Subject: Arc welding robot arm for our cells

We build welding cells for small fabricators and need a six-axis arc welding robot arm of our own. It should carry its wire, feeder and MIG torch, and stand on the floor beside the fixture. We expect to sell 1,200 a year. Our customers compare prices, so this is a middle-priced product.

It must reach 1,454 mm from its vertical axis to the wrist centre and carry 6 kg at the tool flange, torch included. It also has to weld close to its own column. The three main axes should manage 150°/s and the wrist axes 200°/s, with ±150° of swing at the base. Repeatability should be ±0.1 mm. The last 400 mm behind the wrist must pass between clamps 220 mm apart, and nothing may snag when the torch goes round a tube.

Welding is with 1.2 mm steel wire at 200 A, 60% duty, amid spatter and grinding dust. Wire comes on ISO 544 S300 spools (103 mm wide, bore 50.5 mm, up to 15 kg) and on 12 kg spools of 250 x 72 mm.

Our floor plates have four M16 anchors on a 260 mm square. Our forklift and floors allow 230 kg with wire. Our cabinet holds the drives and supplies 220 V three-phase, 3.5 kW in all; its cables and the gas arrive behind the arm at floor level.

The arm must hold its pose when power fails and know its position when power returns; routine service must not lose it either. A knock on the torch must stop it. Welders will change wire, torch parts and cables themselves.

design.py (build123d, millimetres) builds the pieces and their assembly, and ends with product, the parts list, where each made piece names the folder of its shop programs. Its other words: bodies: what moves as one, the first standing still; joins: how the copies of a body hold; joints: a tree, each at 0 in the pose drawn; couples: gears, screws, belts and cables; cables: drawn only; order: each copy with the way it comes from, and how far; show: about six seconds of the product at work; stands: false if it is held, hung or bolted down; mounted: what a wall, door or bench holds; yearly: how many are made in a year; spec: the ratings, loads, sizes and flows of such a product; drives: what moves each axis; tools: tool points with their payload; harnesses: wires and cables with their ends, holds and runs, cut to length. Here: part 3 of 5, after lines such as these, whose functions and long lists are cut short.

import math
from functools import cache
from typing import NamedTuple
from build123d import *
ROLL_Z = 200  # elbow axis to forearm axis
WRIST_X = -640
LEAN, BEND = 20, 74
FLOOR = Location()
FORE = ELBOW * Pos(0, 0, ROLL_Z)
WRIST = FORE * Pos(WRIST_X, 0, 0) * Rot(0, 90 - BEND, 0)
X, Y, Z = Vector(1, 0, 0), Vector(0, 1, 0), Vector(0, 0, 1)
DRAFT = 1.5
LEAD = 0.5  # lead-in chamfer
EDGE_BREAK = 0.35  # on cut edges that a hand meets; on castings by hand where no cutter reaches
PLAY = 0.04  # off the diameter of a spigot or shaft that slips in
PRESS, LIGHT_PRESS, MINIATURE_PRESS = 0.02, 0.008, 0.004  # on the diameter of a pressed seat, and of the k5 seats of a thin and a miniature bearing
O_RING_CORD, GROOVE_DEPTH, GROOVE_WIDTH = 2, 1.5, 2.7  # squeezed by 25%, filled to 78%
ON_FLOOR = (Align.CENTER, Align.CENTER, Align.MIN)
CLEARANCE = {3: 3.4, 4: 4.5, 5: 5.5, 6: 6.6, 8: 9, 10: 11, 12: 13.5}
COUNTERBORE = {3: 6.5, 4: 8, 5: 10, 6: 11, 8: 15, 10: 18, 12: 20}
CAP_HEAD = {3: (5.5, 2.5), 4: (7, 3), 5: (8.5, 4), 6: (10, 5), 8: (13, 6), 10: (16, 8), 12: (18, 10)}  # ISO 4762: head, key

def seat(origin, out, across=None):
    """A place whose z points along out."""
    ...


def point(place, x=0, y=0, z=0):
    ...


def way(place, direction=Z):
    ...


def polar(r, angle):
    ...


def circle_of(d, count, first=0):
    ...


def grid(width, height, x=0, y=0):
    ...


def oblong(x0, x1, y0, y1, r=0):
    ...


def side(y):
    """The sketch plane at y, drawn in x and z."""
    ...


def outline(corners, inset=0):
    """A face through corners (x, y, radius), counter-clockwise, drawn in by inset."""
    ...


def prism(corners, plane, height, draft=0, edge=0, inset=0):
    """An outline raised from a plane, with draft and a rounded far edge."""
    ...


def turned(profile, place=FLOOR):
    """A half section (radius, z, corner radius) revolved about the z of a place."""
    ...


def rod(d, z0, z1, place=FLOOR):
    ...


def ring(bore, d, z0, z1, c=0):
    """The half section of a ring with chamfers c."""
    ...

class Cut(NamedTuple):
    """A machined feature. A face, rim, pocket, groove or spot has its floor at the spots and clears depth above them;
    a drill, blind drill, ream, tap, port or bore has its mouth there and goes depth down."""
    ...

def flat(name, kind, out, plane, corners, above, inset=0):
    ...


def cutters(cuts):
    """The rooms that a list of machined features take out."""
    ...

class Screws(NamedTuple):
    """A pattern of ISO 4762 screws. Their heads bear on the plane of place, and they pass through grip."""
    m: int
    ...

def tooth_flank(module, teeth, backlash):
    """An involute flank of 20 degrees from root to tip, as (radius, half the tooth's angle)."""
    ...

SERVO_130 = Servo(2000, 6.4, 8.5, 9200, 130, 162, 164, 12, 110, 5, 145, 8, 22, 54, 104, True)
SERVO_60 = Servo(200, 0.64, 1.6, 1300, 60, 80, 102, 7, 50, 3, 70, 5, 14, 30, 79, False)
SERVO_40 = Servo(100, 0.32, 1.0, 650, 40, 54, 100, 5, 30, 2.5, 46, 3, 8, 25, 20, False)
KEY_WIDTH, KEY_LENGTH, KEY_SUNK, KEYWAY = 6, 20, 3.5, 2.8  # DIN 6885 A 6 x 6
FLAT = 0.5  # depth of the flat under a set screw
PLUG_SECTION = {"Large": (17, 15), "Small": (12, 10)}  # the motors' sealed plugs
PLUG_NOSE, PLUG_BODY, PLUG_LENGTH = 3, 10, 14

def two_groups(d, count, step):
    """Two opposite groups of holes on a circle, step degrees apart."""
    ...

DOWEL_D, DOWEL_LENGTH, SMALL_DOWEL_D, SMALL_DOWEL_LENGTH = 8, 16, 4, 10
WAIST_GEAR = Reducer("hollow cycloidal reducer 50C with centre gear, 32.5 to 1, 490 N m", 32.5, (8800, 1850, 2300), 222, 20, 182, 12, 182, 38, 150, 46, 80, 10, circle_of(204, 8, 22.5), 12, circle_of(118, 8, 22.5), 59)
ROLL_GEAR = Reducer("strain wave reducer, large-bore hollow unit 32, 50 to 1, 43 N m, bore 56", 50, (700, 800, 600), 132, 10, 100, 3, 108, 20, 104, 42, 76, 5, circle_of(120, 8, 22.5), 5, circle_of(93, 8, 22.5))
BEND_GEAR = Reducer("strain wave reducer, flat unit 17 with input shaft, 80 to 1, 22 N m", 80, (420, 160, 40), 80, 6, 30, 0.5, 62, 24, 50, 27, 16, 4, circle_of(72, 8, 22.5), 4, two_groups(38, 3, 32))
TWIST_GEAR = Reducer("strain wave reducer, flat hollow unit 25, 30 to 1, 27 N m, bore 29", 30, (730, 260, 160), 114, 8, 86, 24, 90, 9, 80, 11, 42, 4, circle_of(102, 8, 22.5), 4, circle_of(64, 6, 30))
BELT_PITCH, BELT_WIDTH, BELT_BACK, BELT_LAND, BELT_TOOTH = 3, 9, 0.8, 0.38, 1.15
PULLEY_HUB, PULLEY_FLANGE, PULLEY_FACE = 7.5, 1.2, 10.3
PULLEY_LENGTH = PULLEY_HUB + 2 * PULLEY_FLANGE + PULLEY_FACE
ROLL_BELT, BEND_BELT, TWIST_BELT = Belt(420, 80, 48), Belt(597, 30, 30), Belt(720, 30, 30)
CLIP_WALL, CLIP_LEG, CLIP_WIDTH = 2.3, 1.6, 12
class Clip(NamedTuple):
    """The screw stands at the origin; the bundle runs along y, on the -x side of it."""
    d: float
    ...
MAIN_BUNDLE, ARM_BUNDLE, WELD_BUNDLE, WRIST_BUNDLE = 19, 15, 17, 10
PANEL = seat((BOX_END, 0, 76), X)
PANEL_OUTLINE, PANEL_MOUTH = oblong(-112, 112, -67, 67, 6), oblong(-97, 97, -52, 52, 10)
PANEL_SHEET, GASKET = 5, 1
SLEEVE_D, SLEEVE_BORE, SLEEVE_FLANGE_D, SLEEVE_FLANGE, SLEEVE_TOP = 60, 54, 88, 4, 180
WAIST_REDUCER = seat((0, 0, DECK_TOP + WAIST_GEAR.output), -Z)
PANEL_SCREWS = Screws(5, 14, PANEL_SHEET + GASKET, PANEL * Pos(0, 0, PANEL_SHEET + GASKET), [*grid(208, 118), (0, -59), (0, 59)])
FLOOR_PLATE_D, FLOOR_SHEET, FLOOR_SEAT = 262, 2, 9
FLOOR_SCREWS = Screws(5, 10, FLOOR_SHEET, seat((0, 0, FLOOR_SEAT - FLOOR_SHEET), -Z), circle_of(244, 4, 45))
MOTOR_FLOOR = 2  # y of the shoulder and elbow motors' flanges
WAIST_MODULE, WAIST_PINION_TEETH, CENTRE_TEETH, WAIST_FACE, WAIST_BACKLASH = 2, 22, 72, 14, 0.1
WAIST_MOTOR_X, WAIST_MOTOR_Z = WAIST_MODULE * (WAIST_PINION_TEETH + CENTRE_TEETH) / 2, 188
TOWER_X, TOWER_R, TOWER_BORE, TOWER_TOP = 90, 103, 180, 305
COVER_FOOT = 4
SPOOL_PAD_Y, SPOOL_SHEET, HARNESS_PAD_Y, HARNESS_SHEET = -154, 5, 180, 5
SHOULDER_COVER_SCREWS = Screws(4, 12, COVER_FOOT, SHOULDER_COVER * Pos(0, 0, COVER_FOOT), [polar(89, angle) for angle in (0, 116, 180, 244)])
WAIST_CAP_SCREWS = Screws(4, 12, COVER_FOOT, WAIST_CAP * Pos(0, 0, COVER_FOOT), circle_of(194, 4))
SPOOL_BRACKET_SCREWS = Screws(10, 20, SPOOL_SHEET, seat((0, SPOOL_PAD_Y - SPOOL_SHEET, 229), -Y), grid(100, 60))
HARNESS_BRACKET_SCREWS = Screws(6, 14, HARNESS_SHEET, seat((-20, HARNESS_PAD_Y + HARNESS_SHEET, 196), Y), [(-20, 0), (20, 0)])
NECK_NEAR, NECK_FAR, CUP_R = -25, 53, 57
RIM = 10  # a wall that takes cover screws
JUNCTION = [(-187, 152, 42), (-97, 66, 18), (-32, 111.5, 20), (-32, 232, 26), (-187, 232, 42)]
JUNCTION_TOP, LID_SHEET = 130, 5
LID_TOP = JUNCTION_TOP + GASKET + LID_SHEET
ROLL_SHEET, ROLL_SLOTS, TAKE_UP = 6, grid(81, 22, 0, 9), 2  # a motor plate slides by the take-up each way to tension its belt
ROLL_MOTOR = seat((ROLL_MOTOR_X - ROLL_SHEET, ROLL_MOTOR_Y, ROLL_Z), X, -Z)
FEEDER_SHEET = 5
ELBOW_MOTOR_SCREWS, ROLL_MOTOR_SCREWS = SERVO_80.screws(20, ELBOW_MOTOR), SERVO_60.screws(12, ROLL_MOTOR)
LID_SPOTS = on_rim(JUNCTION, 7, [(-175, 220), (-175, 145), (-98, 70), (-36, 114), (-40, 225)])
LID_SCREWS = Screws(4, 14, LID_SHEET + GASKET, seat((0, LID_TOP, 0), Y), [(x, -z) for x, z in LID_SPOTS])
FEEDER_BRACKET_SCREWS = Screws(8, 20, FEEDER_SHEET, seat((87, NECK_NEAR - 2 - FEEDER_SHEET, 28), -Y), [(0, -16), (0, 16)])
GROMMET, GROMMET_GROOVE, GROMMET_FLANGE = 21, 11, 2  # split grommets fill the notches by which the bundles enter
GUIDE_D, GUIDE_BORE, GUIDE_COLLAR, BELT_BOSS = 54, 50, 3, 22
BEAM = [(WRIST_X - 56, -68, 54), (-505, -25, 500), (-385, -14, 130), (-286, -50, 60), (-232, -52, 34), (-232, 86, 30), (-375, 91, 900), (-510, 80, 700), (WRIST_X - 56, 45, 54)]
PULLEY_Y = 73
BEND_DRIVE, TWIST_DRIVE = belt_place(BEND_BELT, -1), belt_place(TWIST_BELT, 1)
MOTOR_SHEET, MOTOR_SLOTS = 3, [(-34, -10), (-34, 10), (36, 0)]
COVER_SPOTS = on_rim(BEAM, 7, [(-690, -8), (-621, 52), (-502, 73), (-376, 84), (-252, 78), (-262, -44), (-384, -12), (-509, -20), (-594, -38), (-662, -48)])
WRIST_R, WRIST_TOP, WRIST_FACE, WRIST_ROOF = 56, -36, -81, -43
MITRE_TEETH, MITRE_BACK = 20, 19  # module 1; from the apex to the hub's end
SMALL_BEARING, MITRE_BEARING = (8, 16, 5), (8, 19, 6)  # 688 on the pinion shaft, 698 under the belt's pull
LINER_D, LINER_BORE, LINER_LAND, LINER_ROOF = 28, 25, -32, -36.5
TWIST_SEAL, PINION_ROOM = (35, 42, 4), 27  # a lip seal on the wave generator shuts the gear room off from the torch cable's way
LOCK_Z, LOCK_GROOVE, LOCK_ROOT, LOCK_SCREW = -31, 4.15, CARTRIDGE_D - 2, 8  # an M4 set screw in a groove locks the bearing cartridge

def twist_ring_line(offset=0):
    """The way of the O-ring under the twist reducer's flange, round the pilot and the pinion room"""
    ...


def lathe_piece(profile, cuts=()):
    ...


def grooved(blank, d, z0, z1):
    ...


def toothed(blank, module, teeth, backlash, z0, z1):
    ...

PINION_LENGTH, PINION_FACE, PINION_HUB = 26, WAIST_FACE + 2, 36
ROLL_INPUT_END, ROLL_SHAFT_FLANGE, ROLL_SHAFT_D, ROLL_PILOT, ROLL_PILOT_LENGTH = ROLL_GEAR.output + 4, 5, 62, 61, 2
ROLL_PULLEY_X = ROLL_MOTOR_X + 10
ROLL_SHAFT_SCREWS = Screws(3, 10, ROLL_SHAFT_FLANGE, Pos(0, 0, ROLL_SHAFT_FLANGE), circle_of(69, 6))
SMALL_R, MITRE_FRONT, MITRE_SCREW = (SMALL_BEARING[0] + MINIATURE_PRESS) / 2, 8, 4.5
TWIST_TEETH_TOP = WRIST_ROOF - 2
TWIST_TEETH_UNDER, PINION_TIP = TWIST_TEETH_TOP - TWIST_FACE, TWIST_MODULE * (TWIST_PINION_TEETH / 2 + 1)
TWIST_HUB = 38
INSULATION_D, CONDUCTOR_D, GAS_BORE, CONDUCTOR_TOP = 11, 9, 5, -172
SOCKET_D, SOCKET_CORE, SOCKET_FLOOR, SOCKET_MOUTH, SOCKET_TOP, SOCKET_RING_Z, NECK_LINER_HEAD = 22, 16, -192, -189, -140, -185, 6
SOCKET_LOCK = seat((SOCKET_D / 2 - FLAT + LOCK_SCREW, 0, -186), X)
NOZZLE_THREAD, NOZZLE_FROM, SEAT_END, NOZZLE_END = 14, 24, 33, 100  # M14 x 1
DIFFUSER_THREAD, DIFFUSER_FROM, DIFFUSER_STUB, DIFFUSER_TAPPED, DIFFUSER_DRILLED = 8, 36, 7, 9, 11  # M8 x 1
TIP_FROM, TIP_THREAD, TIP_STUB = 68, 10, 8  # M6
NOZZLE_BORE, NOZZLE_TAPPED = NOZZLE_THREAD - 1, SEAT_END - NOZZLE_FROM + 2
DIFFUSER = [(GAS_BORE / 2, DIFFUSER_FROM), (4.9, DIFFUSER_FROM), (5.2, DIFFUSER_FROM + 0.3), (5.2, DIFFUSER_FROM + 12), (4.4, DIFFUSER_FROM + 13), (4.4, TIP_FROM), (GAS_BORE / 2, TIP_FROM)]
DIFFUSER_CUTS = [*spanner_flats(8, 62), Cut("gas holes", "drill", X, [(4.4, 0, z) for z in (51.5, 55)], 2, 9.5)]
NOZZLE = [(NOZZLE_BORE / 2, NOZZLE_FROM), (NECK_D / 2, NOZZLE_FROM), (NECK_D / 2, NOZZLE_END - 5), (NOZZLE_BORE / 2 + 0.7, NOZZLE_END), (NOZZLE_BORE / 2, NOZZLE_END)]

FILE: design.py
def make_cable_socket():
    """The torch cable's strands are crimped in its top. Wire and gas pass a web into the bore that the neck plugs into"""
    r, bore, web = SOCKET_CORE / 2, CONDUCTOR_D / 2, CONDUCTOR_TOP + NECK_LINER_HEAD
    with BuildPart() as socket:
        add(turned([(bore + LEAD, SOCKET_MOUTH), (r, SOCKET_MOUTH), (r, SOCKET_TOP), (5.5, SOCKET_TOP), (5.5, web + 6), (1.6, web + 6), (1, web + 3), (1, web), (bore, web), (bore, SOCKET_MOUTH + LEAD)]))
        add(turned(ring(CONDUCTOR_D - 1, CONDUCTOR_D + 2 * GROOVE_DEPTH, SOCKET_RING_Z - GROOVE_WIDTH / 2, SOCKET_RING_Z + GROOVE_WIDTH / 2)), mode=Mode.SUBTRACT)
        add(cutters([Cut("gas holes", "drill", Z, [(y, x, web + 6) for x, y in two_groups(6.6, 2, 44)], 2, 6)]), mode=Mode.SUBTRACT)
    return socket.part


def make_socket_sleeve():
    return lathe_piece([(INSULATION_D / 2, SOCKET_FLOOR), *ring(0, SOCKET_D - PLAY, SOCKET_FLOOR, SOCKET_TOP, LEAD)[1:5], (SOCKET_CORE / 2, SOCKET_TOP), (SOCKET_CORE / 2, SOCKET_MOUTH), (INSULATION_D / 2, SOCKET_MOUTH)],
                       [Cut("seat for the lock screw", "spot", way(SOCKET_LOCK), [point(SOCKET_LOCK, z=-LOCK_SCREW)], 5, 1)])


def make_gas_diffuser():
    with BuildPart() as diffuser:
        add(lathe_piece(DIFFUSER, DIFFUSER_CUTS))
        add([rod(DIFFUSER_THREAD, DIFFUSER_FROM, DIFFUSER_FROM + DIFFUSER_TAPPED), rod(DIFFUSER_THREAD - 1, DIFFUSER_FROM, DIFFUSER_FROM + DIFFUSER_DRILLED), rod(6, TIP_FROM - TIP_THREAD, TIP_FROM)], mode=Mode.SUBTRACT)
    return diffuser.part


def make_gas_nozzle():
    with BuildPart() as nozzle:
        add(lathe_piece(NOZZLE))
        add(rod(NOZZLE_THREAD, NOZZLE_FROM, NOZZLE_FROM + NOZZLE_TAPPED), mode=Mode.SUBTRACT)
    return nozzle.part


def make_contact_tip():
    return lathe_piece([(0.7, -TIP_STUB), (3, -TIP_STUB), (3, 0), (4, 0), (4, 20), (2, 30), (0.7, 30)])


# ---------------------------------------------------------------- sheet pieces
class Sheet(NamedTuple):
    """A flat on z = 0. A flange, from x0 to x1 of span, folds up at y = 0 and again after each leg (outside lengths)."""
    thick: float
    corners: list
    holes: list = []  # (d, spots)
    windows: list = []  # outlines
    tapped: list = []  # (m, spots)
    span: tuple = ()
    legs: tuple = ()
    flange_holes: list = []  # (d, spots as x and z)

    def radius(self):
        return 1.25 * self.thick


def sheet_piece(sheet):
    t, r = sheet.thick, sheet.radius()
    with BuildPart() as piece:
        with BuildSketch():
            add(outline(sheet.corners))
            for window in sheet.windows:
                add(outline(window), mode=Mode.SUBTRACT)
            for d, spots in sheet.holes + sheet.tapped:
                with Locations(*spots):
                    Circle(d / 2, mode=Mode.SUBTRACT)
        extrude(amount=t)
        if sheet.legs:
            high, *lip = sheet.legs
            end = [(0, high, r + t), (-lip[0], high), (-lip[0], high - t), (-t, high - t, r)] if lip else [(0, high), (-t, high)]
            with BuildSketch(Plane.YZ.offset(sheet.span[0])):
                add(outline([(-r - t, 0), (0, 0, r + t), *end, (-t, t, r), (-r - t, t)]))
            extrude(amount=sheet.span[1] - sheet.span[0])
        for d, spots in sheet.flange_holes:
            with BuildSketch(Plane.XZ):
                with Locations(*spots):
                    Circle(d / 2)
            extrude(amount=t, mode=Mode.SUBTRACT)
    return piece.part


def seen_from(place, screws):
    """A screw pattern in the x and y of a place."""
    return [(round(spot.X, 2), round(spot.Y, 2)) for spot in screws.at(place.inverse()).spots()]


def clear_of(place, screws):
    return CLEARANCE[screws.m], seen_from(place, screws)


PANEL_OUTSIDE = PANEL * Pos(0, 0, GASKET + PANEL_SHEET)
CONNECTOR = PANEL_OUTSIDE * Pos(-70, 0, 0)  # size 16B bulkhead housing: cut-out 35 x 82, holes 32 x 103
CONNECTOR_SCREWS = Screws(4, 10, 5, CONNECTOR * Pos(0, 0, 5), grid(32, 103))
WELD_TERMINAL, GAS_INLET = PANEL_OUTSIDE * Pos(74, -22, 0), PANEL_OUTSIDE * Pos(74, 22, 0)
# The encoders' cell and its board come out on a hatch
HATCH_X, HATCH_OUTLINE, HATCH_MOUTH = 6, oblong(-47, 47, -53, 53, 5), oblong(-33, 33, -45, 45, 4)
HATCH = PANEL_OUTSIDE * Pos(HATCH_X, 0, GASKET)
HATCH_INSIDE = HATCH * Rot(0, 180, 0)
HATCH_SCREWS = Screws(4, 10, PANEL_SHEET + GASKET, HATCH * Pos(0, 0, PANEL_SHEET), grid(80, 70))
STANDOFF, BOARD_THICK, BOARD_OUTLINE, BOARD_HOLES = 8, 1.6, oblong(-30, 30, -20, 20, 2), grid(52, 32)
BOARD = HATCH_INSIDE * Pos(0, 22, STANDOFF)
BOARD_SCREWS = Screws(3, 6, BOARD_THICK, BOARD * Pos(0, 0, BOARD_THICK), BOARD_HOLES)
BATTERY_D, BATTERY_LENGTH = 18, 50
BATTERY_CLIP = Clip(BATTERY_D, HATCH_INSIDE * Pos(6, -36, 0) * Rot(0, 0, -90))
CONNECTOR_PLATE = Sheet(PANEL_SHEET, PANEL_OUTLINE, [clear_of(PANEL, PANEL_SCREWS), (24.5, [(74, -22)]), (14.5, [(74, 22)])],
                        [oblong(-87.5, -52.5, -41, 41, 2), [(x + HATCH_X, y, r) for x, y, r in HATCH_MOUTH]], [(screws.m, seen_from(PANEL, screws)) for screws in (CONNECTOR_SCREWS, HATCH_SCREWS)])
BATTERY_HATCH = Sheet(PANEL_SHEET, HATCH_OUTLINE, [clear_of(HATCH, HATCH_SCREWS)], [], [(screws.m, seen_from(HATCH, screws)) for screws in (BOARD_SCREWS, BATTERY_CLIP.screw())])
HATCH_GASKET = Sheet(GASKET, HATCH_OUTLINE, [clear_of(HATCH, HATCH_SCREWS)], [HATCH_MOUTH])
CONNECTOR_GASKET = Sheet(GASKET, PANEL_OUTLINE, [clear_of(PANEL, PANEL_SCREWS)], [PANEL_MOUTH])
FLOOR_PLATE = Sheet(FLOOR_SHEET, oblong(-FLOOR_PLATE_D / 2, FLOOR_PLATE_D / 2, -FLOOR_PLATE_D / 2, FLOOR_PLATE_D / 2, FLOOR_PLATE_D / 2), [clear_of(FLOOR, FLOOR_SCREWS)])
LID = side(LID_TOP).location
LID_CLIP = Clip(WELD_BUNDLE, seat((-72, LID_TOP, 150), Y) * Rot(0, 0, -20))
JUNCTION_LID = Sheet(LID_SHEET, JUNCTION, [clear_of(LID, LID_SCREWS)], [], [(5, seen_from(LID, LID_CLIP.screw()))])
WRIST_MOTOR_SCREWS, SLOT_R = SERVO_40.screws(8, FLOOR), CLEARANCE[4] / 2
SLOT_END = SLOT_R + TAKE_UP
ROLL_PLATE = Sheet(ROLL_SHEET, [(-31, -31, 4), (31, -31, 4), (48, -10, 6), (48, 30, 4), (-48, 30, 4), (-48, -10, 6)], [(SERVO_60.pilot + 0.4, [(0, 0)])],
                   [oblong(x - SLOT_R, x + SLOT_R, y - SLOT_END, y + SLOT_END, SLOT_R) for x, y in ROLL_SLOTS], [(SERVO_60.screw, seen_from(ROLL_MOTOR, ROLL_MOTOR_SCREWS))])
MOTOR_PLATE = Sheet(MOTOR_SHEET, oblong(-42, 44, -20, 20, 7), [(SERVO_40.pilot + 0.4, [(0, 0)])], [oblong(x - SLOT_END, x + SLOT_END, y - SLOT_R, y + SLOT_R, SLOT_R) for x, y in MOTOR_SLOTS],
                    [(SERVO_40.screw, seen_from(FLOOR, WRIST_MOTOR_SCREWS))])  # slotted to tension the belt

LOOP_ANGLE = 38  # the shoulder loops leave their clips toward the middle of the arm's swing
HARNESS_PLATE = seat((-54, HARNESS_PAD_Y + HARNESS_SHEET, 0), -Y, Z)
TABLE_CLIPS = [Clip(d, seat((x, HARNESS_PAD_Y, z), -Y) * Rot(0, 0, LOOP_ANGLE + turn)) for d, x, z, turn in ((ARM_BUNDLE, -44, 272, 180), (WELD_BUNDLE, 4, 310, 0))]
HARNESS_BRACKET = Sheet(HARNESS_SHEET, [(184, -66, 5), (322, -70, 8), (322, -22, 8), (284, 2, 8), (258, 2, 3), (258, -17, 2), (252, -17, 2), (252, -11.25), (236, -11.25), (236, -17, 2), (230, -17, 2), (230, 0, 3), (184, 0, 5)],
                        [clear_of(HARNESS_PLATE, HARNESS_BRACKET_SCREWS)], [], [(5, seen_from(HARNESS_PLATE, clip.screw())) for clip in TABLE_CLIPS], (236, 252), (207,))

SHELF_UNDER = -86
FEEDER_PLATE = seat((0, NECK_NEAR - 2, SHELF_UNDER), -Y)  # from the roll axis
SHELF = Pos(0, 0, SHELF_UNDER)
SHELF_SCREWS = Screws(5, 10, FEEDER_SHEET, seat((0, -58, SHELF_UNDER - FEEDER_SHEET), -Z), [(x, 0) for x in (98, 162, 226)])
FEEDER_SCREWS = Screws(6, 14, FEEDER_SHEET, seat((0, 0, SHELF_UNDER), -Z), grid(130, 28, 198))
VALVE = Pos(46, -56, SHELF_UNDER + FEEDER_SHEET)
VALVE_SCREWS = Screws(4, 10, FEEDER_SHEET, VALVE * seat((0, 0, -FEEDER_SHEET), -Z), [(0, -17), (0, 17)])
FEEDER_BRACKET = Sheet(FEEDER_SHEET, [(72, -116, 6), (108, -116, 6), (128, -60, 55), (248, -58, 4), (248, -11.25), (76, -11.25), (68, -50, 10)],
                       [clear_of(Pos(0, 0, ROLL_Z) * FEEDER_PLATE, FEEDER_BRACKET_SCREWS), (CLEARANCE[5], [(x, -28) for x in (104, 146, 188)])], span=(76, 248), legs=(44,),
                       flange_holes=[(CLEARANCE[SHELF_SCREWS.m], [(spot.X, NECK_NEAR - 2 - spot.Y) for spot in SHELF_SCREWS.spots()])])
FEEDER_SHELF = Sheet(FEEDER_SHEET, [(14, -80, 4), (270, -80, 4), (280, 28, 4), (60, 28, 10), (14, -24, 6)],
                     [*[clear_of(SHELF, screws) for screws in (FEEDER_SCREWS, VALVE_SCREWS)], (22, [tuple(VALVE.position)[:2]])], [], [(SHELF_SCREWS.m, seen_from(SHELF, SHELF_SCREWS))])

SPOOL_PLATE = seat((81, SPOOL_PAD_Y, 664), -Y) * Rot(0, 0, -LEAN)
STRIP, GUIDE_ARM, GUIDE_WIDE, GUIDE_LIP, SPOOL_DOWN, CONDUIT_AT = 150, 246, 116, 28, 211, (192, 78)
SPOOL = SPOOL_PLATE * Pos(STRIP / 2, -SPOOL_DOWN, SPOOL_SHEET)
GUARD_R, GUARD_DEEP, GUARD_WALL, GUARD_GAP, GUARD_SILL = 161, 112, 3, (-15, 108), 9
GATE_RELIEF = 10  # a hole in the bracket clears the stub of the guard's sprue
SPINDLE_SCREWS = Screws(8, 25, SPOOL_SHEET + GUARD_WALL, seat((0, 0, -SPOOL_SHEET), -Z), circle_of(30, 3, 90))
SPOOL_BRACKET = Sheet(SPOOL_SHEET, [(0, -497, 4), (30, -505, 4), (STRIP, -461, 4), (STRIP, -GUIDE_LIP, 3), (GUIDE_ARM, -GUIDE_LIP, 2), (GUIDE_ARM, -11.25), (0, -11.25)],
                      [clear_of(SPOOL_PLATE, SPOOL_BRACKET_SCREWS), clear_of(SPOOL_PLATE, SPINDLE_SCREWS.at(SPOOL)), (GATE_RELIEF, [(STRIP / 2, -SPOOL_DOWN)])],
                      span=(0, GUIDE_ARM), legs=(GUIDE_WIDE, GUIDE_LIP), flange_holes=[(16.5, [CONDUIT_AT])])
CONDUIT_FITTING = SPOOL_PLATE * seat((CONDUIT_AT[0], 0, CONDUIT_AT[1]), Y)


def make_connector_plate():
    return sheet_piece(CONNECTOR_PLATE)


def make_connector_gasket():
    return sheet_piece(CONNECTOR_GASKET)


def make_battery_hatch():
    return sheet_piece(BATTERY_HATCH)


def make_hatch_gasket():
    return sheet_piece(HATCH_GASKET)


def make_floor_plate():
    return sheet_piece(FLOOR_PLATE)


def make_junction_lid():
    return sheet_piece(JUNCTION_LID)


def make_roll_plate():
    return sheet_piece(ROLL_PLATE)


def make_motor_plate():
    return sheet_piece(MOTOR_PLATE)


def make_harness_bracket():
    return sheet_piece(HARNESS_BRACKET)


def make_feeder_bracket():
    return sheet_piece(FEEDER_BRACKET)


def make_feeder_shelf():
    return sheet_piece(FEEDER_SHELF)


def make_spool_bracket():
    """It is too long to tumble, so its rim is brushed on both sides"""
    with BuildPart() as bracket:
        add(sheet_piece(SPOOL_BRACKET))
        sides = [face for face in bracket.faces() if all(abs(edge.length - SPOOL_SHEET) > 0.01 for edge in face.edges())]
        edges = [edge for face in sides for edge in face.outer_wire().edges()]
        chamfer([edge for edge in edges if edges.count(edge) == 1], EDGE_BREAK)
    return bracket.part


def rim_gasket(corners, spots):
    with BuildPart() as gasket:
        with BuildSketch():
            add(outline(corners, 1.7))
            add(outline(corners, RIM + 3), mode=Mode.SUBTRACT)
            with Locations(*spots):
                Circle(2.1, mode=Mode.SUBTRACT)
        extrude(amount=GASKET)
    return gasket.part


def make_cover_gasket():
    return rim_gasket(BEAM, COVER_SPOTS)


def make_lid_gasket():
    return rim_gasket(JUNCTION, LID_SPOTS)


def make_battery_board():
    return sheet_piece(Sheet(BOARD_THICK, BOARD_OUTLINE, [(3.2, BOARD_HOLES)]))


# ---------------------------------------------------------------- moulded covers
class Cup(NamedTuple):
    r: float
    height: float
    corner: float
    pattern: list


CUP_WALL, FLUTE_R = 3, 5
SHOULDER_CUP, WAIST_CUP = Cup(94, 137, 26, SHOULDER_COVER_SCREWS.pattern), Cup(TOWER_R, 54, 8, WAIST_CAP_SCREWS.pattern)


def cup_body(cup, wall):
    """A fluted cup's outside, or with its wall the room in it."""
    r, top, foot = cup.r - wall, cup.height - wall, COVER_FOOT if not wall else -2
    lean = math.tan(math.radians(1.2))
    plain = turned([(0, -wall / 3), (r, -wall / 3), (r - top * lean, top, cup.corner - wall), (0, top)], Rot(0, 0, 45))
    with BuildPart() as body:
        add(plain)
        for x, y in cup.pattern:
            flute = Pos(x, y, foot) * Rot(0, 0, math.degrees(math.atan2(y, x)))
            add(prism(oblong(-FLUTE_R, 20, -FLUTE_R, FLUTE_R, FLUTE_R - 0.5), Plane(flute), cup.height + 4, -1.05, inset=-wall), mode=Mode.SUBTRACT)
        if wall:  # the flutes blend into the inside with half the wall
            fillet([edge for edge in new_edges(plain, combined=body.part) if (edge @ 0.5).Z > 0 and plain.shell().distance_to(edge @ 0.5) < 0.01], wall / 2)
    return body.part


def cup_piece(cup):
    with BuildPart() as cover:
        add(cup_body(cup, 0))
        add(cup_body(cup, CUP_WALL), mode=Mode.SUBTRACT)
        with Locations(*cup.pattern):
            Cylinder(CLEARANCE[4] / 2, 2 * COVER_FOOT + 1, mode=Mode.SUBTRACT)
    return cover.part


def make_shoulder_motor_cover():
    return cup_piece(SHOULDER_CUP)


def make_waist_motor_cap():
    return cup_piece(WAIST_CUP)


# ---------------------------------------------------------------- spool holder, drawn from the bracket's face
# The spindle takes an ISO 544 S300 spool, 103 wide with a bore from 50.5; a spacer makes up the width of a narrower one
SPOOL_D, SPOOL_BORE, SPOOL_WIDTH, S300_WIDTH, JOURNAL_D, SPINDLE_SHOULDER, SPINDLE_FLANGE_D = 250, 50.5, 72, 103, 50, 7, 84
SPOOL_TO = SPINDLE_SHOULDER + S300_WIDTH
SPOOL_FROM = SPOOL_TO - SPOOL_WIDTH
SPINDLE_THREAD, DRAG_WASHER, DRAG_SPRING, NUT_FLATS = 36, 3, 12, 60  # M36 x 2
NUT_FROM, NUT_TO, SPINDLE_END = SPOOL_TO + 5, SPOOL_TO + 25, SPOOL_TO + 30
SPINDLE = [(0, GUARD_WALL), *ring(0, SPINDLE_FLANGE_D, GUARD_WALL, SPINDLE_SHOULDER, LEAD)[1:5], (JOURNAL_D / 2, SPINDLE_SHOULDER), (JOURNAL_D / 2, SPOOL_TO - 3), (JOURNAL_D / 2 - 1, SPOOL_TO - 2),
           (SPINDLE_THREAD / 2, SPOOL_TO - 2), (SPINDLE_THREAD / 2, SPINDLE_END - 1.5), (SPINDLE_THREAD / 2 - 1.5, SPINDLE_END), (0, SPINDLE_END)]
SPOOL_SPACER = ring(JOURNAL_D + 0.2, SPINDLE_FLANGE_D, SPINDLE_SHOULDER, SPOOL_FROM, 1)
SPINDLE_FLAT, DRAG_R, DRAG_HOLE = 15, 34, SPINDLE_THREAD / 2 + 0.3  # the flat keeps the washer still, so that the spool can't wind the nut on or off
SPINDLE_CUTS = [SPINDLE_SCREWS.threads(), flat("flat for the washer", "pocket", X, Plane.YZ.offset(SPINDLE_FLAT), oblong(-18, 18, SPOOL_TO - 1.5, SPINDLE_END + 8, 6), 4)]
DRAG_PLATE = Sheet(DRAG_WASHER, oblong(-DRAG_R, DRAG_R, -DRAG_R, DRAG_R, DRAG_R), [],
                   [[(-DRAG_HOLE, -DRAG_HOLE, DRAG_HOLE), (SPINDLE_FLAT + 0.3, -DRAG_HOLE, 8), (SPINDLE_FLAT + 0.3, DRAG_HOLE, 8), (-DRAG_HOLE, DRAG_HOLE, DRAG_HOLE)]])
SPRING_END = SPOOL_TO + DRAG_WASHER + DRAG_SPRING
NUT_COLLAR = 8
SPRING_WIRE, SPRING_D, SPRING_FREE = 2.5, 46, 24  # it presses with about 40 N


def make_spool_spindle():
    return lathe_piece(SPINDLE, SPINDLE_CUTS)


def make_spool_spacer():
    return lathe_piece(SPOOL_SPACER)


def make_drag_washer():
    return sheet_piece(DRAG_PLATE)


def make_drag_spring():
    """The room that the coil takes as fitted"""
    return lathe_piece(ring(SPRING_D - 2 * SPRING_WIRE, SPRING_D, 0, DRAG_SPRING))


def spool_nut_profile(bore):
    return [(24, NUT_FROM), (36, NUT_FROM), (36, NUT_TO - 3), (30, NUT_TO), (bore / 2, NUT_TO), (bore / 2, SPRING_END), (24, SPRING_END)]


def make_spool_nut():
    with BuildPart() as nut:
        add(lathe_piece(spool_nut_profile(SPINDLE_THREAD)))
        with BuildSketch(Plane.XY.offset(NUT_FROM + NUT_COLLAR)):
            Circle(40)
            RegularPolygon(NUT_FLATS / 2, 6, major_radius=False, mode=Mode.SUBTRACT)
        extrude(amount=NUT_TO - NUT_FROM, mode=Mode.SUBTRACT)
    return nut.part


def guard_body(wall):
    lean = math.tan(math.radians(DRAFT))
    return turned([(0, wall), (GUARD_R - wall, wall, 7 - wall), (GUARD_R - wall + GUARD_DEEP * lean, GUARD_DEEP + wall), (0, GUARD_DEEP + wall)], Rot(0, 0, 45))


def guard_gap():
    """Where the rim is open for the wire."""
    return prism([(0, 0), *[polar(260, GUARD_GAP[0] + (GUARD_GAP[1] - GUARD_GAP[0]) * k / 3) for k in range(4)]], Plane.XY.offset(GUARD_SILL), GUARD_DEEP, -3)


def make_spool_guard():
    with BuildPart() as guard:
        add(guard_body(0))
        add(guard_body(GUARD_WALL), mode=Mode.SUBTRACT)
        add(guard_gap(), mode=Mode.SUBTRACT)
        with Locations(*seen_from(FLOOR, SPINDLE_SCREWS)):
            Hole(CLEARANCE[SPINDLE_SCREWS.m] / 2)
    return guard.part


def make_wire_spool():
    r, bore = SPOOL_D / 2, SPOOL_BORE / 2
    return lathe_piece([(bore, SPOOL_FROM), (r, SPOOL_FROM, 1), (r, SPOOL_FROM + 4), (r - 2, SPOOL_FROM + 4), (r - 2, SPOOL_TO - 4), (r, SPOOL_TO - 4), (r, SPOOL_TO, 1), (bore, SPOOL_TO)])


# ---------------------------------------------------------------- standard parts
@cache
def make_cap_screw(m, length):
    head, key = CAP_HEAD[m]
    with BuildPart() as screw:
        add(turned([(0, -length), (m * 0.4, -length), (m / 2, m / 10 - length), (m / 2, 0), (head / 2, 0), (head / 2, m * 0.9), (head / 2 - m / 10, m), (0, m)]))
        with BuildSketch(Plane.XY.offset(m)):
            RegularPolygon(key / 2, 6, major_radius=False)
        extrude(amount=-m * 0.55, mode=Mode.SUBTRACT)
    return screw.part


@cache
def make_set_screw(m, length):
    with BuildPart() as screw:
        Cylinder(m / 2, length, align=(Align.CENTER, Align.CENTER, Align.MAX))
        with BuildSketch():
            RegularPolygon(m / 4, 6, major_radius=False)
        extrude(amount=-2, mode=Mode.SUBTRACT)
    return screw.part


def make_ring(bore, d, width, c=0):
    return lathe_piece(ring(bore, d, 0, width, c))


@cache
def make_inner_ring(bore, d, width):
    race = bore + (d - bore) / 3 - 0.1
    return grooved(make_ring(bore, race, width, 0.2), race - (d - bore) / 6, 0.3 * width - 0.03, 0.7 * width + 0.03)


@cache
def make_outer_ring(bore, d, width):
    """Its row of balls runs in the inner ring's groove"""
    race = bore + (d - bore) / 3
    with BuildPart() as outer:
        add(make_ring(race, d, width, 0.2))
        add(turned(ring(race - (d - bore) / 6, d - 1, 0.3 * width, 0.7 * width)))
    return outer.part


@cache
def make_dowel(d, length):
    return lathe_piece([(0, 0), *ring(0, d, 0, length, LEAD)[1:5], (0, length)])


@cache
def make_diamond_pin(d, length, head):
    """Its head bears on two lands across y, each a quarter of d wide: it clocks a piece and leaves the centring to the pilot"""
    shank, shank_r, r, land = length - head, (d + PRESS) / 2, (d - PLAY / 2) / 2, d / 4
    long = math.sqrt(r ** 2 - (land / 2) ** 2) + land / 2 * math.tan(math.radians(60))
    short = long * math.tan(math.radians(30))
    with BuildPart() as pin:
        add(turned([(0, 0), (shank_r - LEAD, 0), (shank_r, LEAD), (shank_r, shank), (r, shank), (r, length - LEAD), (r - LEAD, length), (0, length)]))
        with BuildSketch(Plane.XY.offset(shank)):
            Circle(d)
            Polygon((short, 0), (0, long), (-short, 0), (0, -long), mode=Mode.SUBTRACT)
        extrude(amount=head, mode=Mode.SUBTRACT)
    return pin.part


def make_key():
    with BuildPart() as key:
        with BuildSketch(Plane.YZ):
            SlotOverall(KEY_LENGTH, KEY_WIDTH, rotation=90)
        extrude(amount=KEY_WIDTH)
    return key.part


def key_place(servo):
    return Pos(servo.shaft / 2 - KEY_SUNK, 0, servo.shaft_length - 3 - KEY_LENGTH / 2)


O_RING_Z = -6  # on a reducer's spigot


@cache
def make_o_ring(bore):
    with BuildPart() as o_ring:
        Torus((bore + O_RING_CORD) / 2, O_RING_CORD / 2)
    return o_ring.part


def make_twist_ring():
    line = twist_ring_line()
    with BuildPart() as o_ring:
        with BuildSketch(Plane(line @ 0, x_dir=Z, z_dir=line % 0)):
            Circle(O_RING_CORD / 2)
        sweep(path=line)
    return o_ring.part


@cache
def make_buffer(stops):
    return lathe_piece([(0, -stops.stud), (stops.m / 2, -stops.stud), (stops.m / 2, 0), (stops.d / 2, 0), (stops.d / 2, stops.height, 2), (0, stops.height)])

def port_plugs(place, ports):
    return [place * seat(cut.spots[0] - cut.out * 1.5, cut.out, cut.out.cross(Vector(1, 1, 1))) for cut in ports]


def make_grommet(bore):
    half = GROMMET / 2
    with BuildPart() as grommet:
        Box(GROMMET, GROMMET_GROOVE, GROMMET)
        with Locations(*[(0, sign * (GROMMET_GROOVE + GROMMET_FLANGE) / 2, half) for sign in (-1, 1)]):
            Box(GROMMET + 5, GROMMET_FLANGE, GROMMET + 2.5, align=(Align.CENTER, Align.CENTER, Align.MAX))
        Cylinder(bore / 2, GROMMET, rotation=(90, 0, 0), mode=Mode.SUBTRACT)
    return grommet.part


def make_grease_plug():
    with BuildPart() as plug:
        add(turned([(0, -8), (5, -8), (5, 0), (7, 0), (7, 3), (0, 3)]))
        with BuildSketch(Plane.XY.offset(3)):
            RegularPolygon(2.5, 6, major_radius=False)
        extrude(amount=-5, mode=Mode.SUBTRACT)
    return plug.part


def make_shaft_seal(shaft, d, width):
    lip, r, wall = shaft / 2, d / 2, width / 4
    return lathe_piece([(lip, wall), (lip + wall / 2, 0), (lip + 1.25 * wall, 0), (lip + 1.25 * wall, width - wall), (r - wall, width - wall), (r - wall, 0), (r, 0), (r, width), (lip + wall / 2, width)])


def make_battery():
    return lathe_piece([(0, -BATTERY_LENGTH / 2), (BATTERY_D / 2, -BATTERY_LENGTH / 2, 1), (BATTERY_D / 2, BATTERY_LENGTH / 2, 1), (0, BATTERY_LENGTH / 2)])


def make_standoff():
    with BuildPart() as standoff:
        with BuildSketch():
            RegularPolygon(2.75, 6, major_radius=False)
        extrude(amount=STANDOFF)
        add(rod(3, -PANEL_SHEET, 0))
        with Locations((0, 0, STANDOFF)):
            Hole(1.5, 6)
    return standoff.part


@cache
def make_clip(d):
    eye = Clip(d, FLOOR).eye().position
    with BuildPart() as clip:
        with BuildSketch(Plane.XZ):
            add(outline(oblong(eye.X, 6, 0, CLIP_LEG)))
            with Locations((eye.X, eye.Z + 0.1)):
                Circle(d / 2 + CLIP_WALL - 0.1)
            with Locations((eye.X, eye.Z)):
                Circle(d / 2, mode=Mode.SUBTRACT)
        extrude(amount=CLIP_WIDTH / 2, both=True)
        Hole(2.65)
    return clip.part


def make_bulkhead(neck, collar, outside, inside, bore):
    """A feed-through with its collar on the panel's face (z = 0) and its nut behind it."""
    with BuildPart() as fitting:
        add(turned([(bore / 2, -inside), (neck / 2, -inside, 1), (neck / 2, 5), (collar / 2 - 3, 5), (collar / 2 - 3, outside, 1), (bore / 2, outside)]))
        with BuildSketch():
            RegularPolygon(collar / 2, 6, major_radius=False)
            Circle(neck / 2 - 1, mode=Mode.SUBTRACT)
        extrude(amount=6)
    return fitting.part


def make_thin_nut(thread, flats, height):
    with BuildPart() as nut:
        with BuildSketch():
            RegularPolygon(flats / 2, 6, major_radius=False)
            Circle(thread / 2, mode=Mode.SUBTRACT)
        extrude(amount=height)
    return nut.part


# ---------------------------------------------------------------- bought units
def servo_lengths(servo):
    """Where the stator and the brake end behind the flange's face, and the rotor's diameter."""
    return -round(servo.length * 0.66), -round(servo.length * 0.84), round(servo.frame * 0.48)


def servo_section(servo, relieved):
    with BuildSketch() as section:
        Rectangle(servo.frame, servo.frame)
        Circle(servo.corners / 2, mode=Mode.INTERSECT)
        if relieved:
            room = CAP_HEAD[servo.screw][0] + 2
            with PolarLocations(servo.bolt_circle / 2 + room * 0.7, 4, 45):
                RectangleRounded(2 * room, 2 * room, room / 2, rotation=45, mode=Mode.SUBTRACT)
    return section.sketch


def plug_outline(size):
    wide, high = PLUG_SECTION[size]
    return oblong(-wide / 2, wide / 2, -high / 2, high / 2, 2.5)


def sealed_socket(size, mouth, length):
    with BuildPart() as socket:
        add(prism(plug_outline(size), Plane(mouth), -length))
        add(prism(plug_outline(size), Plane(mouth), -PLUG_NOSE, inset=1.2), mode=Mode.SUBTRACT)
    return socket.part


@cache
def make_sealed_plug(size):
    """Its nose seals in the socket, and its nut grips the lead."""
    with BuildPart() as plug:
        add(prism(plug_outline(size), Plane.XY, PLUG_BODY, edge=1))
        add(prism(plug_outline(size), Plane.XY, -PLUG_NOSE, inset=1.2))
        with BuildSketch():
            RegularPolygon(PLUG_SECTION[size][1] / 2 - 1.2, 6, major_radius=False)
        extrude(amount=PLUG_LENGTH)
    return plug.part


@cache
def make_servo_stator(servo):
    stator_end, brake_end, rotor = servo_lengths(servo)
    with BuildPart() as stator:
        extrude(servo_section(servo, False), amount=-servo.flange)
        extrude(servo_section(servo, True), amount=brake_end)
        add(turned([(0, 0), *ring(0, servo.pilot - PLAY, -LEAD, servo.pilot_height, LEAD)[2:5], (0, servo.pilot_height)]))
        add([sealed_socket(servo.plug(), servo.socket(k), 18 if servo.angled else 4) for k in (0, 1)])
        if servo.angled:
            add([prism(oblong(-5, 5, 7, 9), Plane(servo.socket(k)), -18) for k in (0, 1)])
        with Locations(*circle_of(servo.bolt_circle, 4, 45)):
            Hole(CLEARANCE[servo.screw] / 2)
        Hole(servo.shaft / 2 + 1.05)
        add(rod(rotor + 1, stator_end + 6, -servo.flange - 4), mode=Mode.SUBTRACT)
        add(rod(servo.frame * 0.8, brake_end, stator_end), mode=Mode.SUBTRACT)
    return stator.part


@cache
def make_servo_rotor(servo):
    stator_end, brake_end, rotor = servo_lengths(servo)
    r, front, back, shoulder = servo.shaft / 2, -servo.flange - 4.1, stator_end + 6.1, max(servo.shaft_length - PINION_LENGTH + 0.5, servo.pilot_height)
    with BuildPart() as shaft:
        add(turned([(0, brake_end - 6), (r + 1, brake_end - 6), (r + 1, back), (rotor / 2, back), (rotor / 2, front), (r + 1, front), (r + 1, shoulder), (r, shoulder),
                    (r, servo.shaft_length - LEAD), (r - LEAD, servo.shaft_length), (0, servo.shaft_length)]))
        if servo.angled:
            add(make_key().moved(key_place(servo)), mode=Mode.SUBTRACT)
            add(rod(6, servo.shaft_length - 18, servo.shaft_length), mode=Mode.SUBTRACT)
        else:
            add(prism(oblong(r - FLAT, r + 1, -r, r), Plane.XY.offset(shoulder + 2), servo.shaft_length), mode=Mode.SUBTRACT)
    return shaft.part


@cache
def make_servo_brake(servo):
    stator_end, brake_end, _ = servo_lengths(servo)
    return lathe_piece(ring(servo.shaft + 2.4, servo.frame * 0.8, brake_end, stator_end))


@cache
def make_servo_encoder(servo):
    brake_end, corners = servo_lengths(servo)[1], circle_of(min(servo.frame, 80), 8, 22.5)
    with BuildPart() as encoder:
        add(prism([(x, y, 5) for x, y in corners], Plane.XY.offset(brake_end), -servo.length - brake_end, DRAFT, 2))
        add(rod(servo.shaft + 3, brake_end - 7, brake_end), mode=Mode.SUBTRACT)
    return encoder.part


def main_bearing(gear, gap):
    """The line, going up, along which a reducer's output runs in its case."""
    r, z = gear.output_d / 2 - 3 + gap, gear.body - 8
    return [(r, z - 4), (r, z - gap), (r + 2, z - gap), (r + 2, z + 4 + gap), (r, z + 4 + gap)]


def make_reducer_case(gear, greased=False):
    spigot, inner, bearing = (gear.spigot_d - PLAY) / 2, gear.input_d / 2 + 0.05, main_bearing(gear, 0.05)
    body = (gear.body_d - PLAY) / 2
    with BuildPart() as case:
        add(turned([(inner, -gear.spigot), (spigot - 0.4, -gear.spigot), (spigot, 0.4 - gear.spigot), (spigot, 0), (gear.flange_d / 2, 0), (gear.flange_d / 2, gear.flange - LEAD),
                    (gear.flange_d / 2 - LEAD, gear.flange), (body, gear.flange), (body, gear.body), (bearing[0][0], gear.body), *bearing[:0:-1], (bearing[0][0], bearing[0][1] - 3), (inner, bearing[0][1] - 3)]))
        with Locations(*gear.case_holes):
            Hole(CLEARANCE[gear.case_m] / 2)
        if greased:
            add(turned(ring(gear.seal_bore(), gear.spigot_d + 1, O_RING_Z - GROOVE_WIDTH / 2, O_RING_Z + GROOVE_WIDTH / 2)), mode=Mode.SUBTRACT)
    return case.part


def output_thread_depth(gear):
    return min(2 * gear.output_m + 1, 19)


def make_reducer_output(gear, bore, holes=()):
    r, bearing, inner = (gear.output_d - PLAY) / 2, main_bearing(gear, 0), gear.input_d / 2 + 0.05
    step = [(bore / 2, gear.body - 2), (inner, gear.body - 2)] if bore < gear.input_d else []
    with BuildPart() as output:
        add(turned([(inner, bearing[0][1]), *bearing, (bearing[0][0], gear.body + 0.3), (r, gear.body + 0.3), (r, gear.output - 0.4), (r - 0.4, gear.output), (bore / 2 if step else inner, gear.output), *step]))
        with Locations(*[(x, y, gear.output) for x, y in gear.output_holes]):
            Hole(gear.output_m / 2, output_thread_depth(gear))
        if gear.dowel:
            with Locations((0, gear.dowel, gear.output)):
                Hole(DOWEL_D / 2 + 0.01, DOWEL_LENGTH / 2 + 1)
        for x, y, d, depth in holes:
            with Locations((x, y, gear.output)):
                Hole(d / 2, depth)
    return output.part


def reducer_input(gear, bore, below, top=None):
    """The half section of a reducer's input: below gives its outside up to the case."""
    r, z, top = gear.input_d / 2, main_bearing(gear, 0)[0][1], top or gear.body - 3
    return [*below, (r, z - 2.9), (r + 2, z - 2.9), (r + 2, z - 0.1), (r, z - 0.1), (r, top), (bore / 2, top)]


CENTRE_GEAR_Z = WAIST_REDUCER.position.Z - WAIST_MOTOR_Z + SERVO_130.shaft_length - 0.5


def make_centre_gear():
    bore, tip, r, z = SLEEVE_D + 4, WAIST_MODULE * (CENTRE_TEETH / 2 + 1), WAIST_GEAR.input_d / 2, CENTRE_GEAR_Z
    blank = lathe_piece(reducer_input(WAIST_GEAR, bore, [(bore / 2, z - WAIST_FACE), (tip, z - WAIST_FACE), (tip, z), (r, z)]))
    return toothed(blank, WAIST_MODULE, CENTRE_TEETH, WAIST_BACKLASH, z - WAIST_FACE, z)


DRAW_GRIP = 14  # a screw draws each input gear onto its motor's shaft


def draw_screw(servo, motor):
    return Screws(6, 25, DRAW_GRIP, motor * Pos(0, 0, servo.shaft_length + DRAW_GRIP))


def make_input_gear(gear, servo, seat_y):
    """Drawn from the motor's flange."""
    start, top, head = servo.shaft_length - PINION_LENGTH + 0.5, seat_y - MOTOR_FLOOR + gear.body - 3, servo.shaft_length + DRAW_GRIP
    with BuildPart() as hub:
        add(lathe_piece([(CLEARANCE[6] / 2, start), *ring(0, gear.input_d, start, top, 1)[1:5], (COUNTERBORE[6] / 2, top), (COUNTERBORE[6] / 2, head), (CLEARANCE[6] / 2, head)]))
        with BuildSketch(Plane.XY.offset(start)):
            Circle(servo.shaft / 2)
            Rectangle(servo.shaft / 2 + KEYWAY, KEY_WIDTH, align=(Align.MIN, Align.CENTER))
        extrude(amount=PINION_LENGTH + 1, mode=Mode.SUBTRACT)
    return hub.part


def make_roll_wave_generator():
    bore = GUIDE_D + 2
    with BuildPart() as generator:
        add(lathe_piece(reducer_input(ROLL_GEAR, bore, [(bore / 2, -2), (ROLL_GEAR.input_d / 2, -2)], ROLL_INPUT_END)))
        with Locations(*[(x, y, ROLL_INPUT_END) for x, y in ROLL_SHAFT_SCREWS.pattern]):
            Hole(ROLL_SHAFT_SCREWS.m / 2, 7)
        with Locations((0, 0, ROLL_INPUT_END)):
            Hole(ROLL_PILOT / 2, ROLL_PILOT_LENGTH + 0.5)
    return generator.part


def make_bend_wave_generator():
    with BuildPart() as generator:
        add(lathe_piece(reducer_input(BEND_GEAR, 0, [(0, -20), (4, -20), (4, -1), (BEND_GEAR.input_d / 2, -1)])))
        add(prism(oblong(4 - FLAT, 5, -4, 4), Plane.XY.offset(-2), -20), mode=Mode.SUBTRACT)
    return generator.part


def make_twist_wave_generator():
    bore, hub, top, under = LINER_D + 1, TWIST_HUB / 2 + PRESS, WRIST_FACE - TWIST_TEETH_TOP, WRIST_FACE - TWIST_TEETH_UNDER
    journal, end = TWIST_SEAL[0] / 2, WRIST_FACE - WRIST_ROOF - TWIST_SEAL[2]
    return lathe_piece(reducer_input(TWIST_GEAR, bore, [(bore / 2, end), (journal - LEAD, end), (journal, end + 1), (journal, top), (hub - LEAD, top), (hub, top + LEAD), (hub, under), (TWIST_GEAR.input_d / 2, under)]))


PULLEY_SCREW = 5  # length of its M4 set screw


@cache
def make_pulley(teeth, bore):
    r, hub = teeth * BELT_PITCH / (2 * math.pi) - BELT_LAND, bore / 2 + PULLEY_SCREW
    groove = ((r, -1.1), (r - BELT_TOOTH - 0.15, -0.7), (r - BELT_TOOTH - 0.15, 0.7), (r, 1.1))
    with BuildPart() as pulley:
        Cylinder(hub, PULLEY_HUB, align=ON_FLOOR)
        with Locations((0, 0, PULLEY_HUB), (0, 0, PULLEY_LENGTH - PULLEY_FLANGE)):
            Cylinder(r + 2 if teeth <= 48 else r - 1.5, PULLEY_FLANGE, align=ON_FLOOR)  # larger pulleys are sold without flanges
        with BuildSketch(Plane.XY.offset(PULLEY_HUB + PULLEY_FLANGE)):
            Polygon(*[polar(radius, 360 * k / teeth + math.degrees(along / r)) for k in range(teeth) for radius, along in groove], align=None)
        extrude(amount=PULLEY_FACE)
        Hole(bore / 2)
        add(rod(4, 0, hub + 1, seat((0, 0, PULLEY_HUB / 2), X)), mode=Mode.SUBTRACT)
    return pulley.part


def pulley_screw(bore):
    return seat((bore / 2 - FLAT + PULLEY_SCREW, 0, PULLEY_HUB / 2), X)


def make_belt(belt):
    (a, b), c, t = [r + BELT_BACK for r in belt.radii()], belt.centres(), belt.slant()
    tooth = ((-0.95, -BELT_LAND), (-0.5, -BELT_LAND - BELT_TOOTH), (0.5, -BELT_LAND - BELT_TOOTH), (0.95, -BELT_LAND))
    (x0, y0), (x1, y1) = (a * math.sin(t), a * math.cos(t)), (c + b * math.sin(t), b * math.cos(t))
    with BuildPart() as loop:
        with BuildLine() as back:
            Line((x0, y0), (x1, y1))
            ThreePointArc((x1, y1), (c + b, 0), (x1, -y1))
            Line((x1, -y1), (x0, -y0))
            ThreePointArc((x0, -y0), (-a, 0), (x0, y0))
        teeth = Wire.make_polygon([belt.spot((k + 0.5) * BELT_PITCH + s, h) for k in range(belt.length // BELT_PITCH) for s, h in tooth])
        extrude(Face(back.wire(), [teeth]), amount=BELT_WIDTH, dir=Z)
    return loop.part


@cache
def make_mitre_gear():
    """Its apex is the origin, and its hub lies along +z."""
    r, slope = MITRE_TEETH / 2, math.sqrt(0.5)
    flank = [(radius * slope * r / (2 * r - radius * slope), angle / slope) for radius, angle in tooth_flank(1, MITRE_TEETH / slope, 0.12)]
    flank = [flank[k] for k in (0, 2, 3, 5)]
    teeth = [polar(radius, 360 * k / MITRE_TEETH + angle) for k in range(MITRE_TEETH) for radius, angle in [*[(q, -a) for q, a in flank], *flank[::-1]]]
    with BuildPart() as gear:
        loft([Face(Wire.make_polygon([(x * z / r, y * z / r, z) for x, y in teeth])) for z in (6, 12)], ruled=True)
        add(turned([(0, MITRE_FRONT), (6.3, MITRE_FRONT), (8, 6.3), (11.2, 8.8), (8.5, 11.5), (0, 11.5)]), mode=Mode.INTERSECT)
        add(turned([(0, 11), (8, 11), (8, MITRE_BACK - 2.2), (7.5, MITRE_BACK - 2.2), (7.5, MITRE_BACK - 0.5), (5.2, MITRE_BACK - 0.5), (5.2, MITRE_BACK), (0, MITRE_BACK)]))
        Hole(SMALL_BEARING[0] / 2)
        add(rod(3, 0, 9, seat((0, 0, MITRE_BACK - MITRE_SCREW), X)), mode=Mode.SUBTRACT)
    return gear.part


def make_base_connector():
    with BuildPart() as housing:
        with BuildSketch():
            RectangleRounded(43, 113, 4)
            with Locations(*CONNECTOR_SCREWS.pattern):
                Circle(CLEARANCE[4] / 2, mode=Mode.SUBTRACT)
        extrude(amount=5)
        add(prism(oblong(-21, 21, -46, 46, 5), Plane.XY, 28))
        add(prism(oblong(-17, 17, -40, 40, 2), Plane.XY, 28), mode=Mode.SUBTRACT)
        with BuildPart(mode=Mode.PRIVATE) as lever:
            add(prism([(22, 10, 3), (42, 10, 3), (58, 32, 3), (46, 38, 3), (36, 47, 3), (20, 45, 3), (19, 38, 2), (30, 34, 3)], Plane.YZ.offset(-25), 50))
            add(prism(oblong(-20.9, 20.9, 0, 70), Plane.XY, 60), mode=Mode.SUBTRACT)
        with PolarLocations(0, 2):
            add(lever.part)
    return housing.part


def make_connector_insert():
    with BuildPart() as insert:
        add(prism(oblong(-17, 17, -40, 40, 2), Plane.XY.offset(-14), 38))
        with BuildSketch(Plane.XY.offset(24)):
            with GridLocations(4.8, 5.8, 6, 12):
                Circle(1.2)
        extrude(amount=-8, mode=Mode.SUBTRACT)
    return insert.part


FEEDER_MOTOR, FEEDER_OUTLET, FEEDER_INLET = (184, -2), 66, 292
FEED_ROLL = seat((184, -6, -16), Y)
FEEDER_SOCKET, WELD_STUD, GAS_NIPPLE = seat((150, 2, -52), Y), seat((95, 23, 0), Y), seat((76, 0, 19), Z)
VALVE_SOCKET, VALVE_INLET, VALVE_OUTLET = seat((0, 18, 18), Y), seat((0, 20, 36), Y), seat((17, 0, 38), X)
POWER_PIN, POWER_PIN_D, POWER_PIN_LENGTH, POWER_PIN_BOOT = seat((FEEDER_OUTLET, 0, 0), -X), 14, 24, 24
PIN_LOCK = seat((POWER_PIN_D / 2 - FLAT + LOCK_SCREW, 0, -6), X)


def make_wire_feeder():
    foot, motor = SHELF_UNDER + FEEDER_SHEET, seat((FEEDER_MOTOR[0], 0, FEEDER_MOTOR[1]), -Y)
    with BuildPart() as feeder:
        add(prism(oblong(120, 277, -40, 24, 5), Plane.XY.offset(foot), 12))
        with Locations(*[(x, -32, foot + 12) for x in (128, 268)]):  # the screws of its foot
            add(make_cap_screw(8, 6))
        add(prism([(104, -44, 8), (140, -50), (146, foot + 6), (250, foot + 6), (268, -30, 8), (268, 42, 8), (104, 40, 8)], side(-6), 14))
        add(turned([(0, 15), (58, 15), (58, 32, 4), (50, 32), (50, 52), (69, 52, 3), (69, 72, 4), (64, 74), (64, 96, 5), (0, 96)], motor))
        with Locations(*[motor * Pos(x, y, 96) for x, y in ((-28, -2), (28, -2))]):
            Cylinder(3.5, 3)
        add(turned([(0, FEEDER_OUTLET), (15, FEEDER_OUTLET, 2), (15, 84), (19, 84, 2), (19, 128), (0, 128)], seat((0, 0, 0), X, -Z)))
        add(turned([(0, 240), (16, 240), (16, 272), (12, 274), (12, FEEDER_INLET), (0, FEEDER_INLET)], seat((0, 0, 0), X)))
        for x in (118, 252):  # pressure knobs
            add(turned([(0, 10), (7, 10), (7, 60), (10, 62), (11, 97, 2), (0, 97)], Pos(x, 0, 0)))
        add(prism(oblong(122, 248, 20, 36, 4), side(8), 15))
        add(rod(30, -7, 6, seat((FEED_ROLL.position.X, 0, 15), Y)))
        add(turned([(0, 0), (5, 0), (5, 12.2), (8, 12.2), (8, 15), (0, 15)], FEED_ROLL))
        add([sealed_socket("Large", FEEDER_SOCKET, 10), rod(15, -8, 0, WELD_STUD), rod(10, -6, 0, GAS_NIPPLE)])
        with Locations(*FEEDER_SCREWS.spots(FEEDER_SHEET)):
            Cylinder(FEEDER_SCREWS.m / 2, 21, mode=Mode.SUBTRACT)
        add([rod(POWER_PIN_D, -POWER_PIN_LENGTH, 1, POWER_PIN), rod(4, -LOCK_SCREW, 2, POWER_PIN * PIN_LOCK), rod(3, -14, 1, GAS_NIPPLE)], mode=Mode.SUBTRACT)
    return feeder.part


def make_power_pin():
    """The torch cable's rear end: gas enters it by a cross hole, and the wire along its axis"""
    r = (POWER_PIN_D - PLAY) / 2
    return lathe_piece([(1.6, -POWER_PIN_LENGTH), (r - LEAD, -POWER_PIN_LENGTH), (r, LEAD - POWER_PIN_LENGTH), (r, 0), (10.5, 0, 1), (9.5, POWER_PIN_BOOT, 1), (5.5, POWER_PIN_BOOT), (5.5, 4), (3.5, 4), (3.5, -14), (0.8, -14), (0.8, -20)],
                       [Cut("seat for the lock screw", "spot", X, [point(PIN_LOCK, z=-LOCK_SCREW)], 5, 1), Cut("gas hole", "drill", -Y, [point(POWER_PIN.inverse() * GAS_NIPPLE)], 3, 18)])


def make_feed_roll():
    return lathe_piece([(5.05, 0.1), (15, 0.1), (15, 5), (14, 6), (15, 7), (15, 12.1), (5.05, 12.1)])


def make_gas_valve():
    with BuildPart() as valve:
        add(prism(oblong(-13, 13, -22, 22, 3), Plane.XY, 10))
        add(prism(oblong(-12, 12, -14, 14, 5), Plane.XY, 48, edge=3))
        add(turned([(0, -36), (10.5, -36, 5), (10.5, -14), (8, -12), (8, 0), (0, 0)]))
        add([prism(oblong(-5, 5, -5, 5, 1), Plane(VALVE_SOCKET), -6), rod(11, -8, 0, VALVE_INLET), rod(12, -8, 0, VALVE_OUTLET)])
        with Locations(*VALVE_SCREWS.pattern):
            Cylinder(VALVE_SCREWS.m / 2, 16, mode=Mode.SUBTRACT)
    return valve.part


WRIST_CENTRE = FORE * Pos(WRIST_X, 0, 0)
ROLL_DRIVE = FORE * seat((ROLL_PULLEY_X, 0, 0), X, -Y)
ROLL_INPUT, ROLL_ROTOR = ROLL_DRIVE * ROLL_BELT.driven_place(), ROLL_DRIVE * ROLL_BELT.driver_place()
BEND_INPUT, BEND_ROTOR = FORE * BEND_DRIVE * BEND_BELT.driven_place(), FORE * BEND_DRIVE * BEND_BELT.driver_place()
TWIST_PULLEY, TWIST_ROTOR = FORE * TWIST_DRIVE * TWIST_BELT.driven_place(), FORE * TWIST_DRIVE * TWIST_BELT.driver_place()
MITRE_AXIS = TWIST_PULLEY * Pos(0, 0, -PULLEY_Y)
MITRE_TOOTH = way(WRIST.inverse() * MITRE_AXIS, X)
COUNTER_TURN = math.degrees(math.atan2(-MITRE_TOOTH.Z, MITRE_TOOTH.X)) - 180 / MITRE_TEETH  # each tooth meets a gap
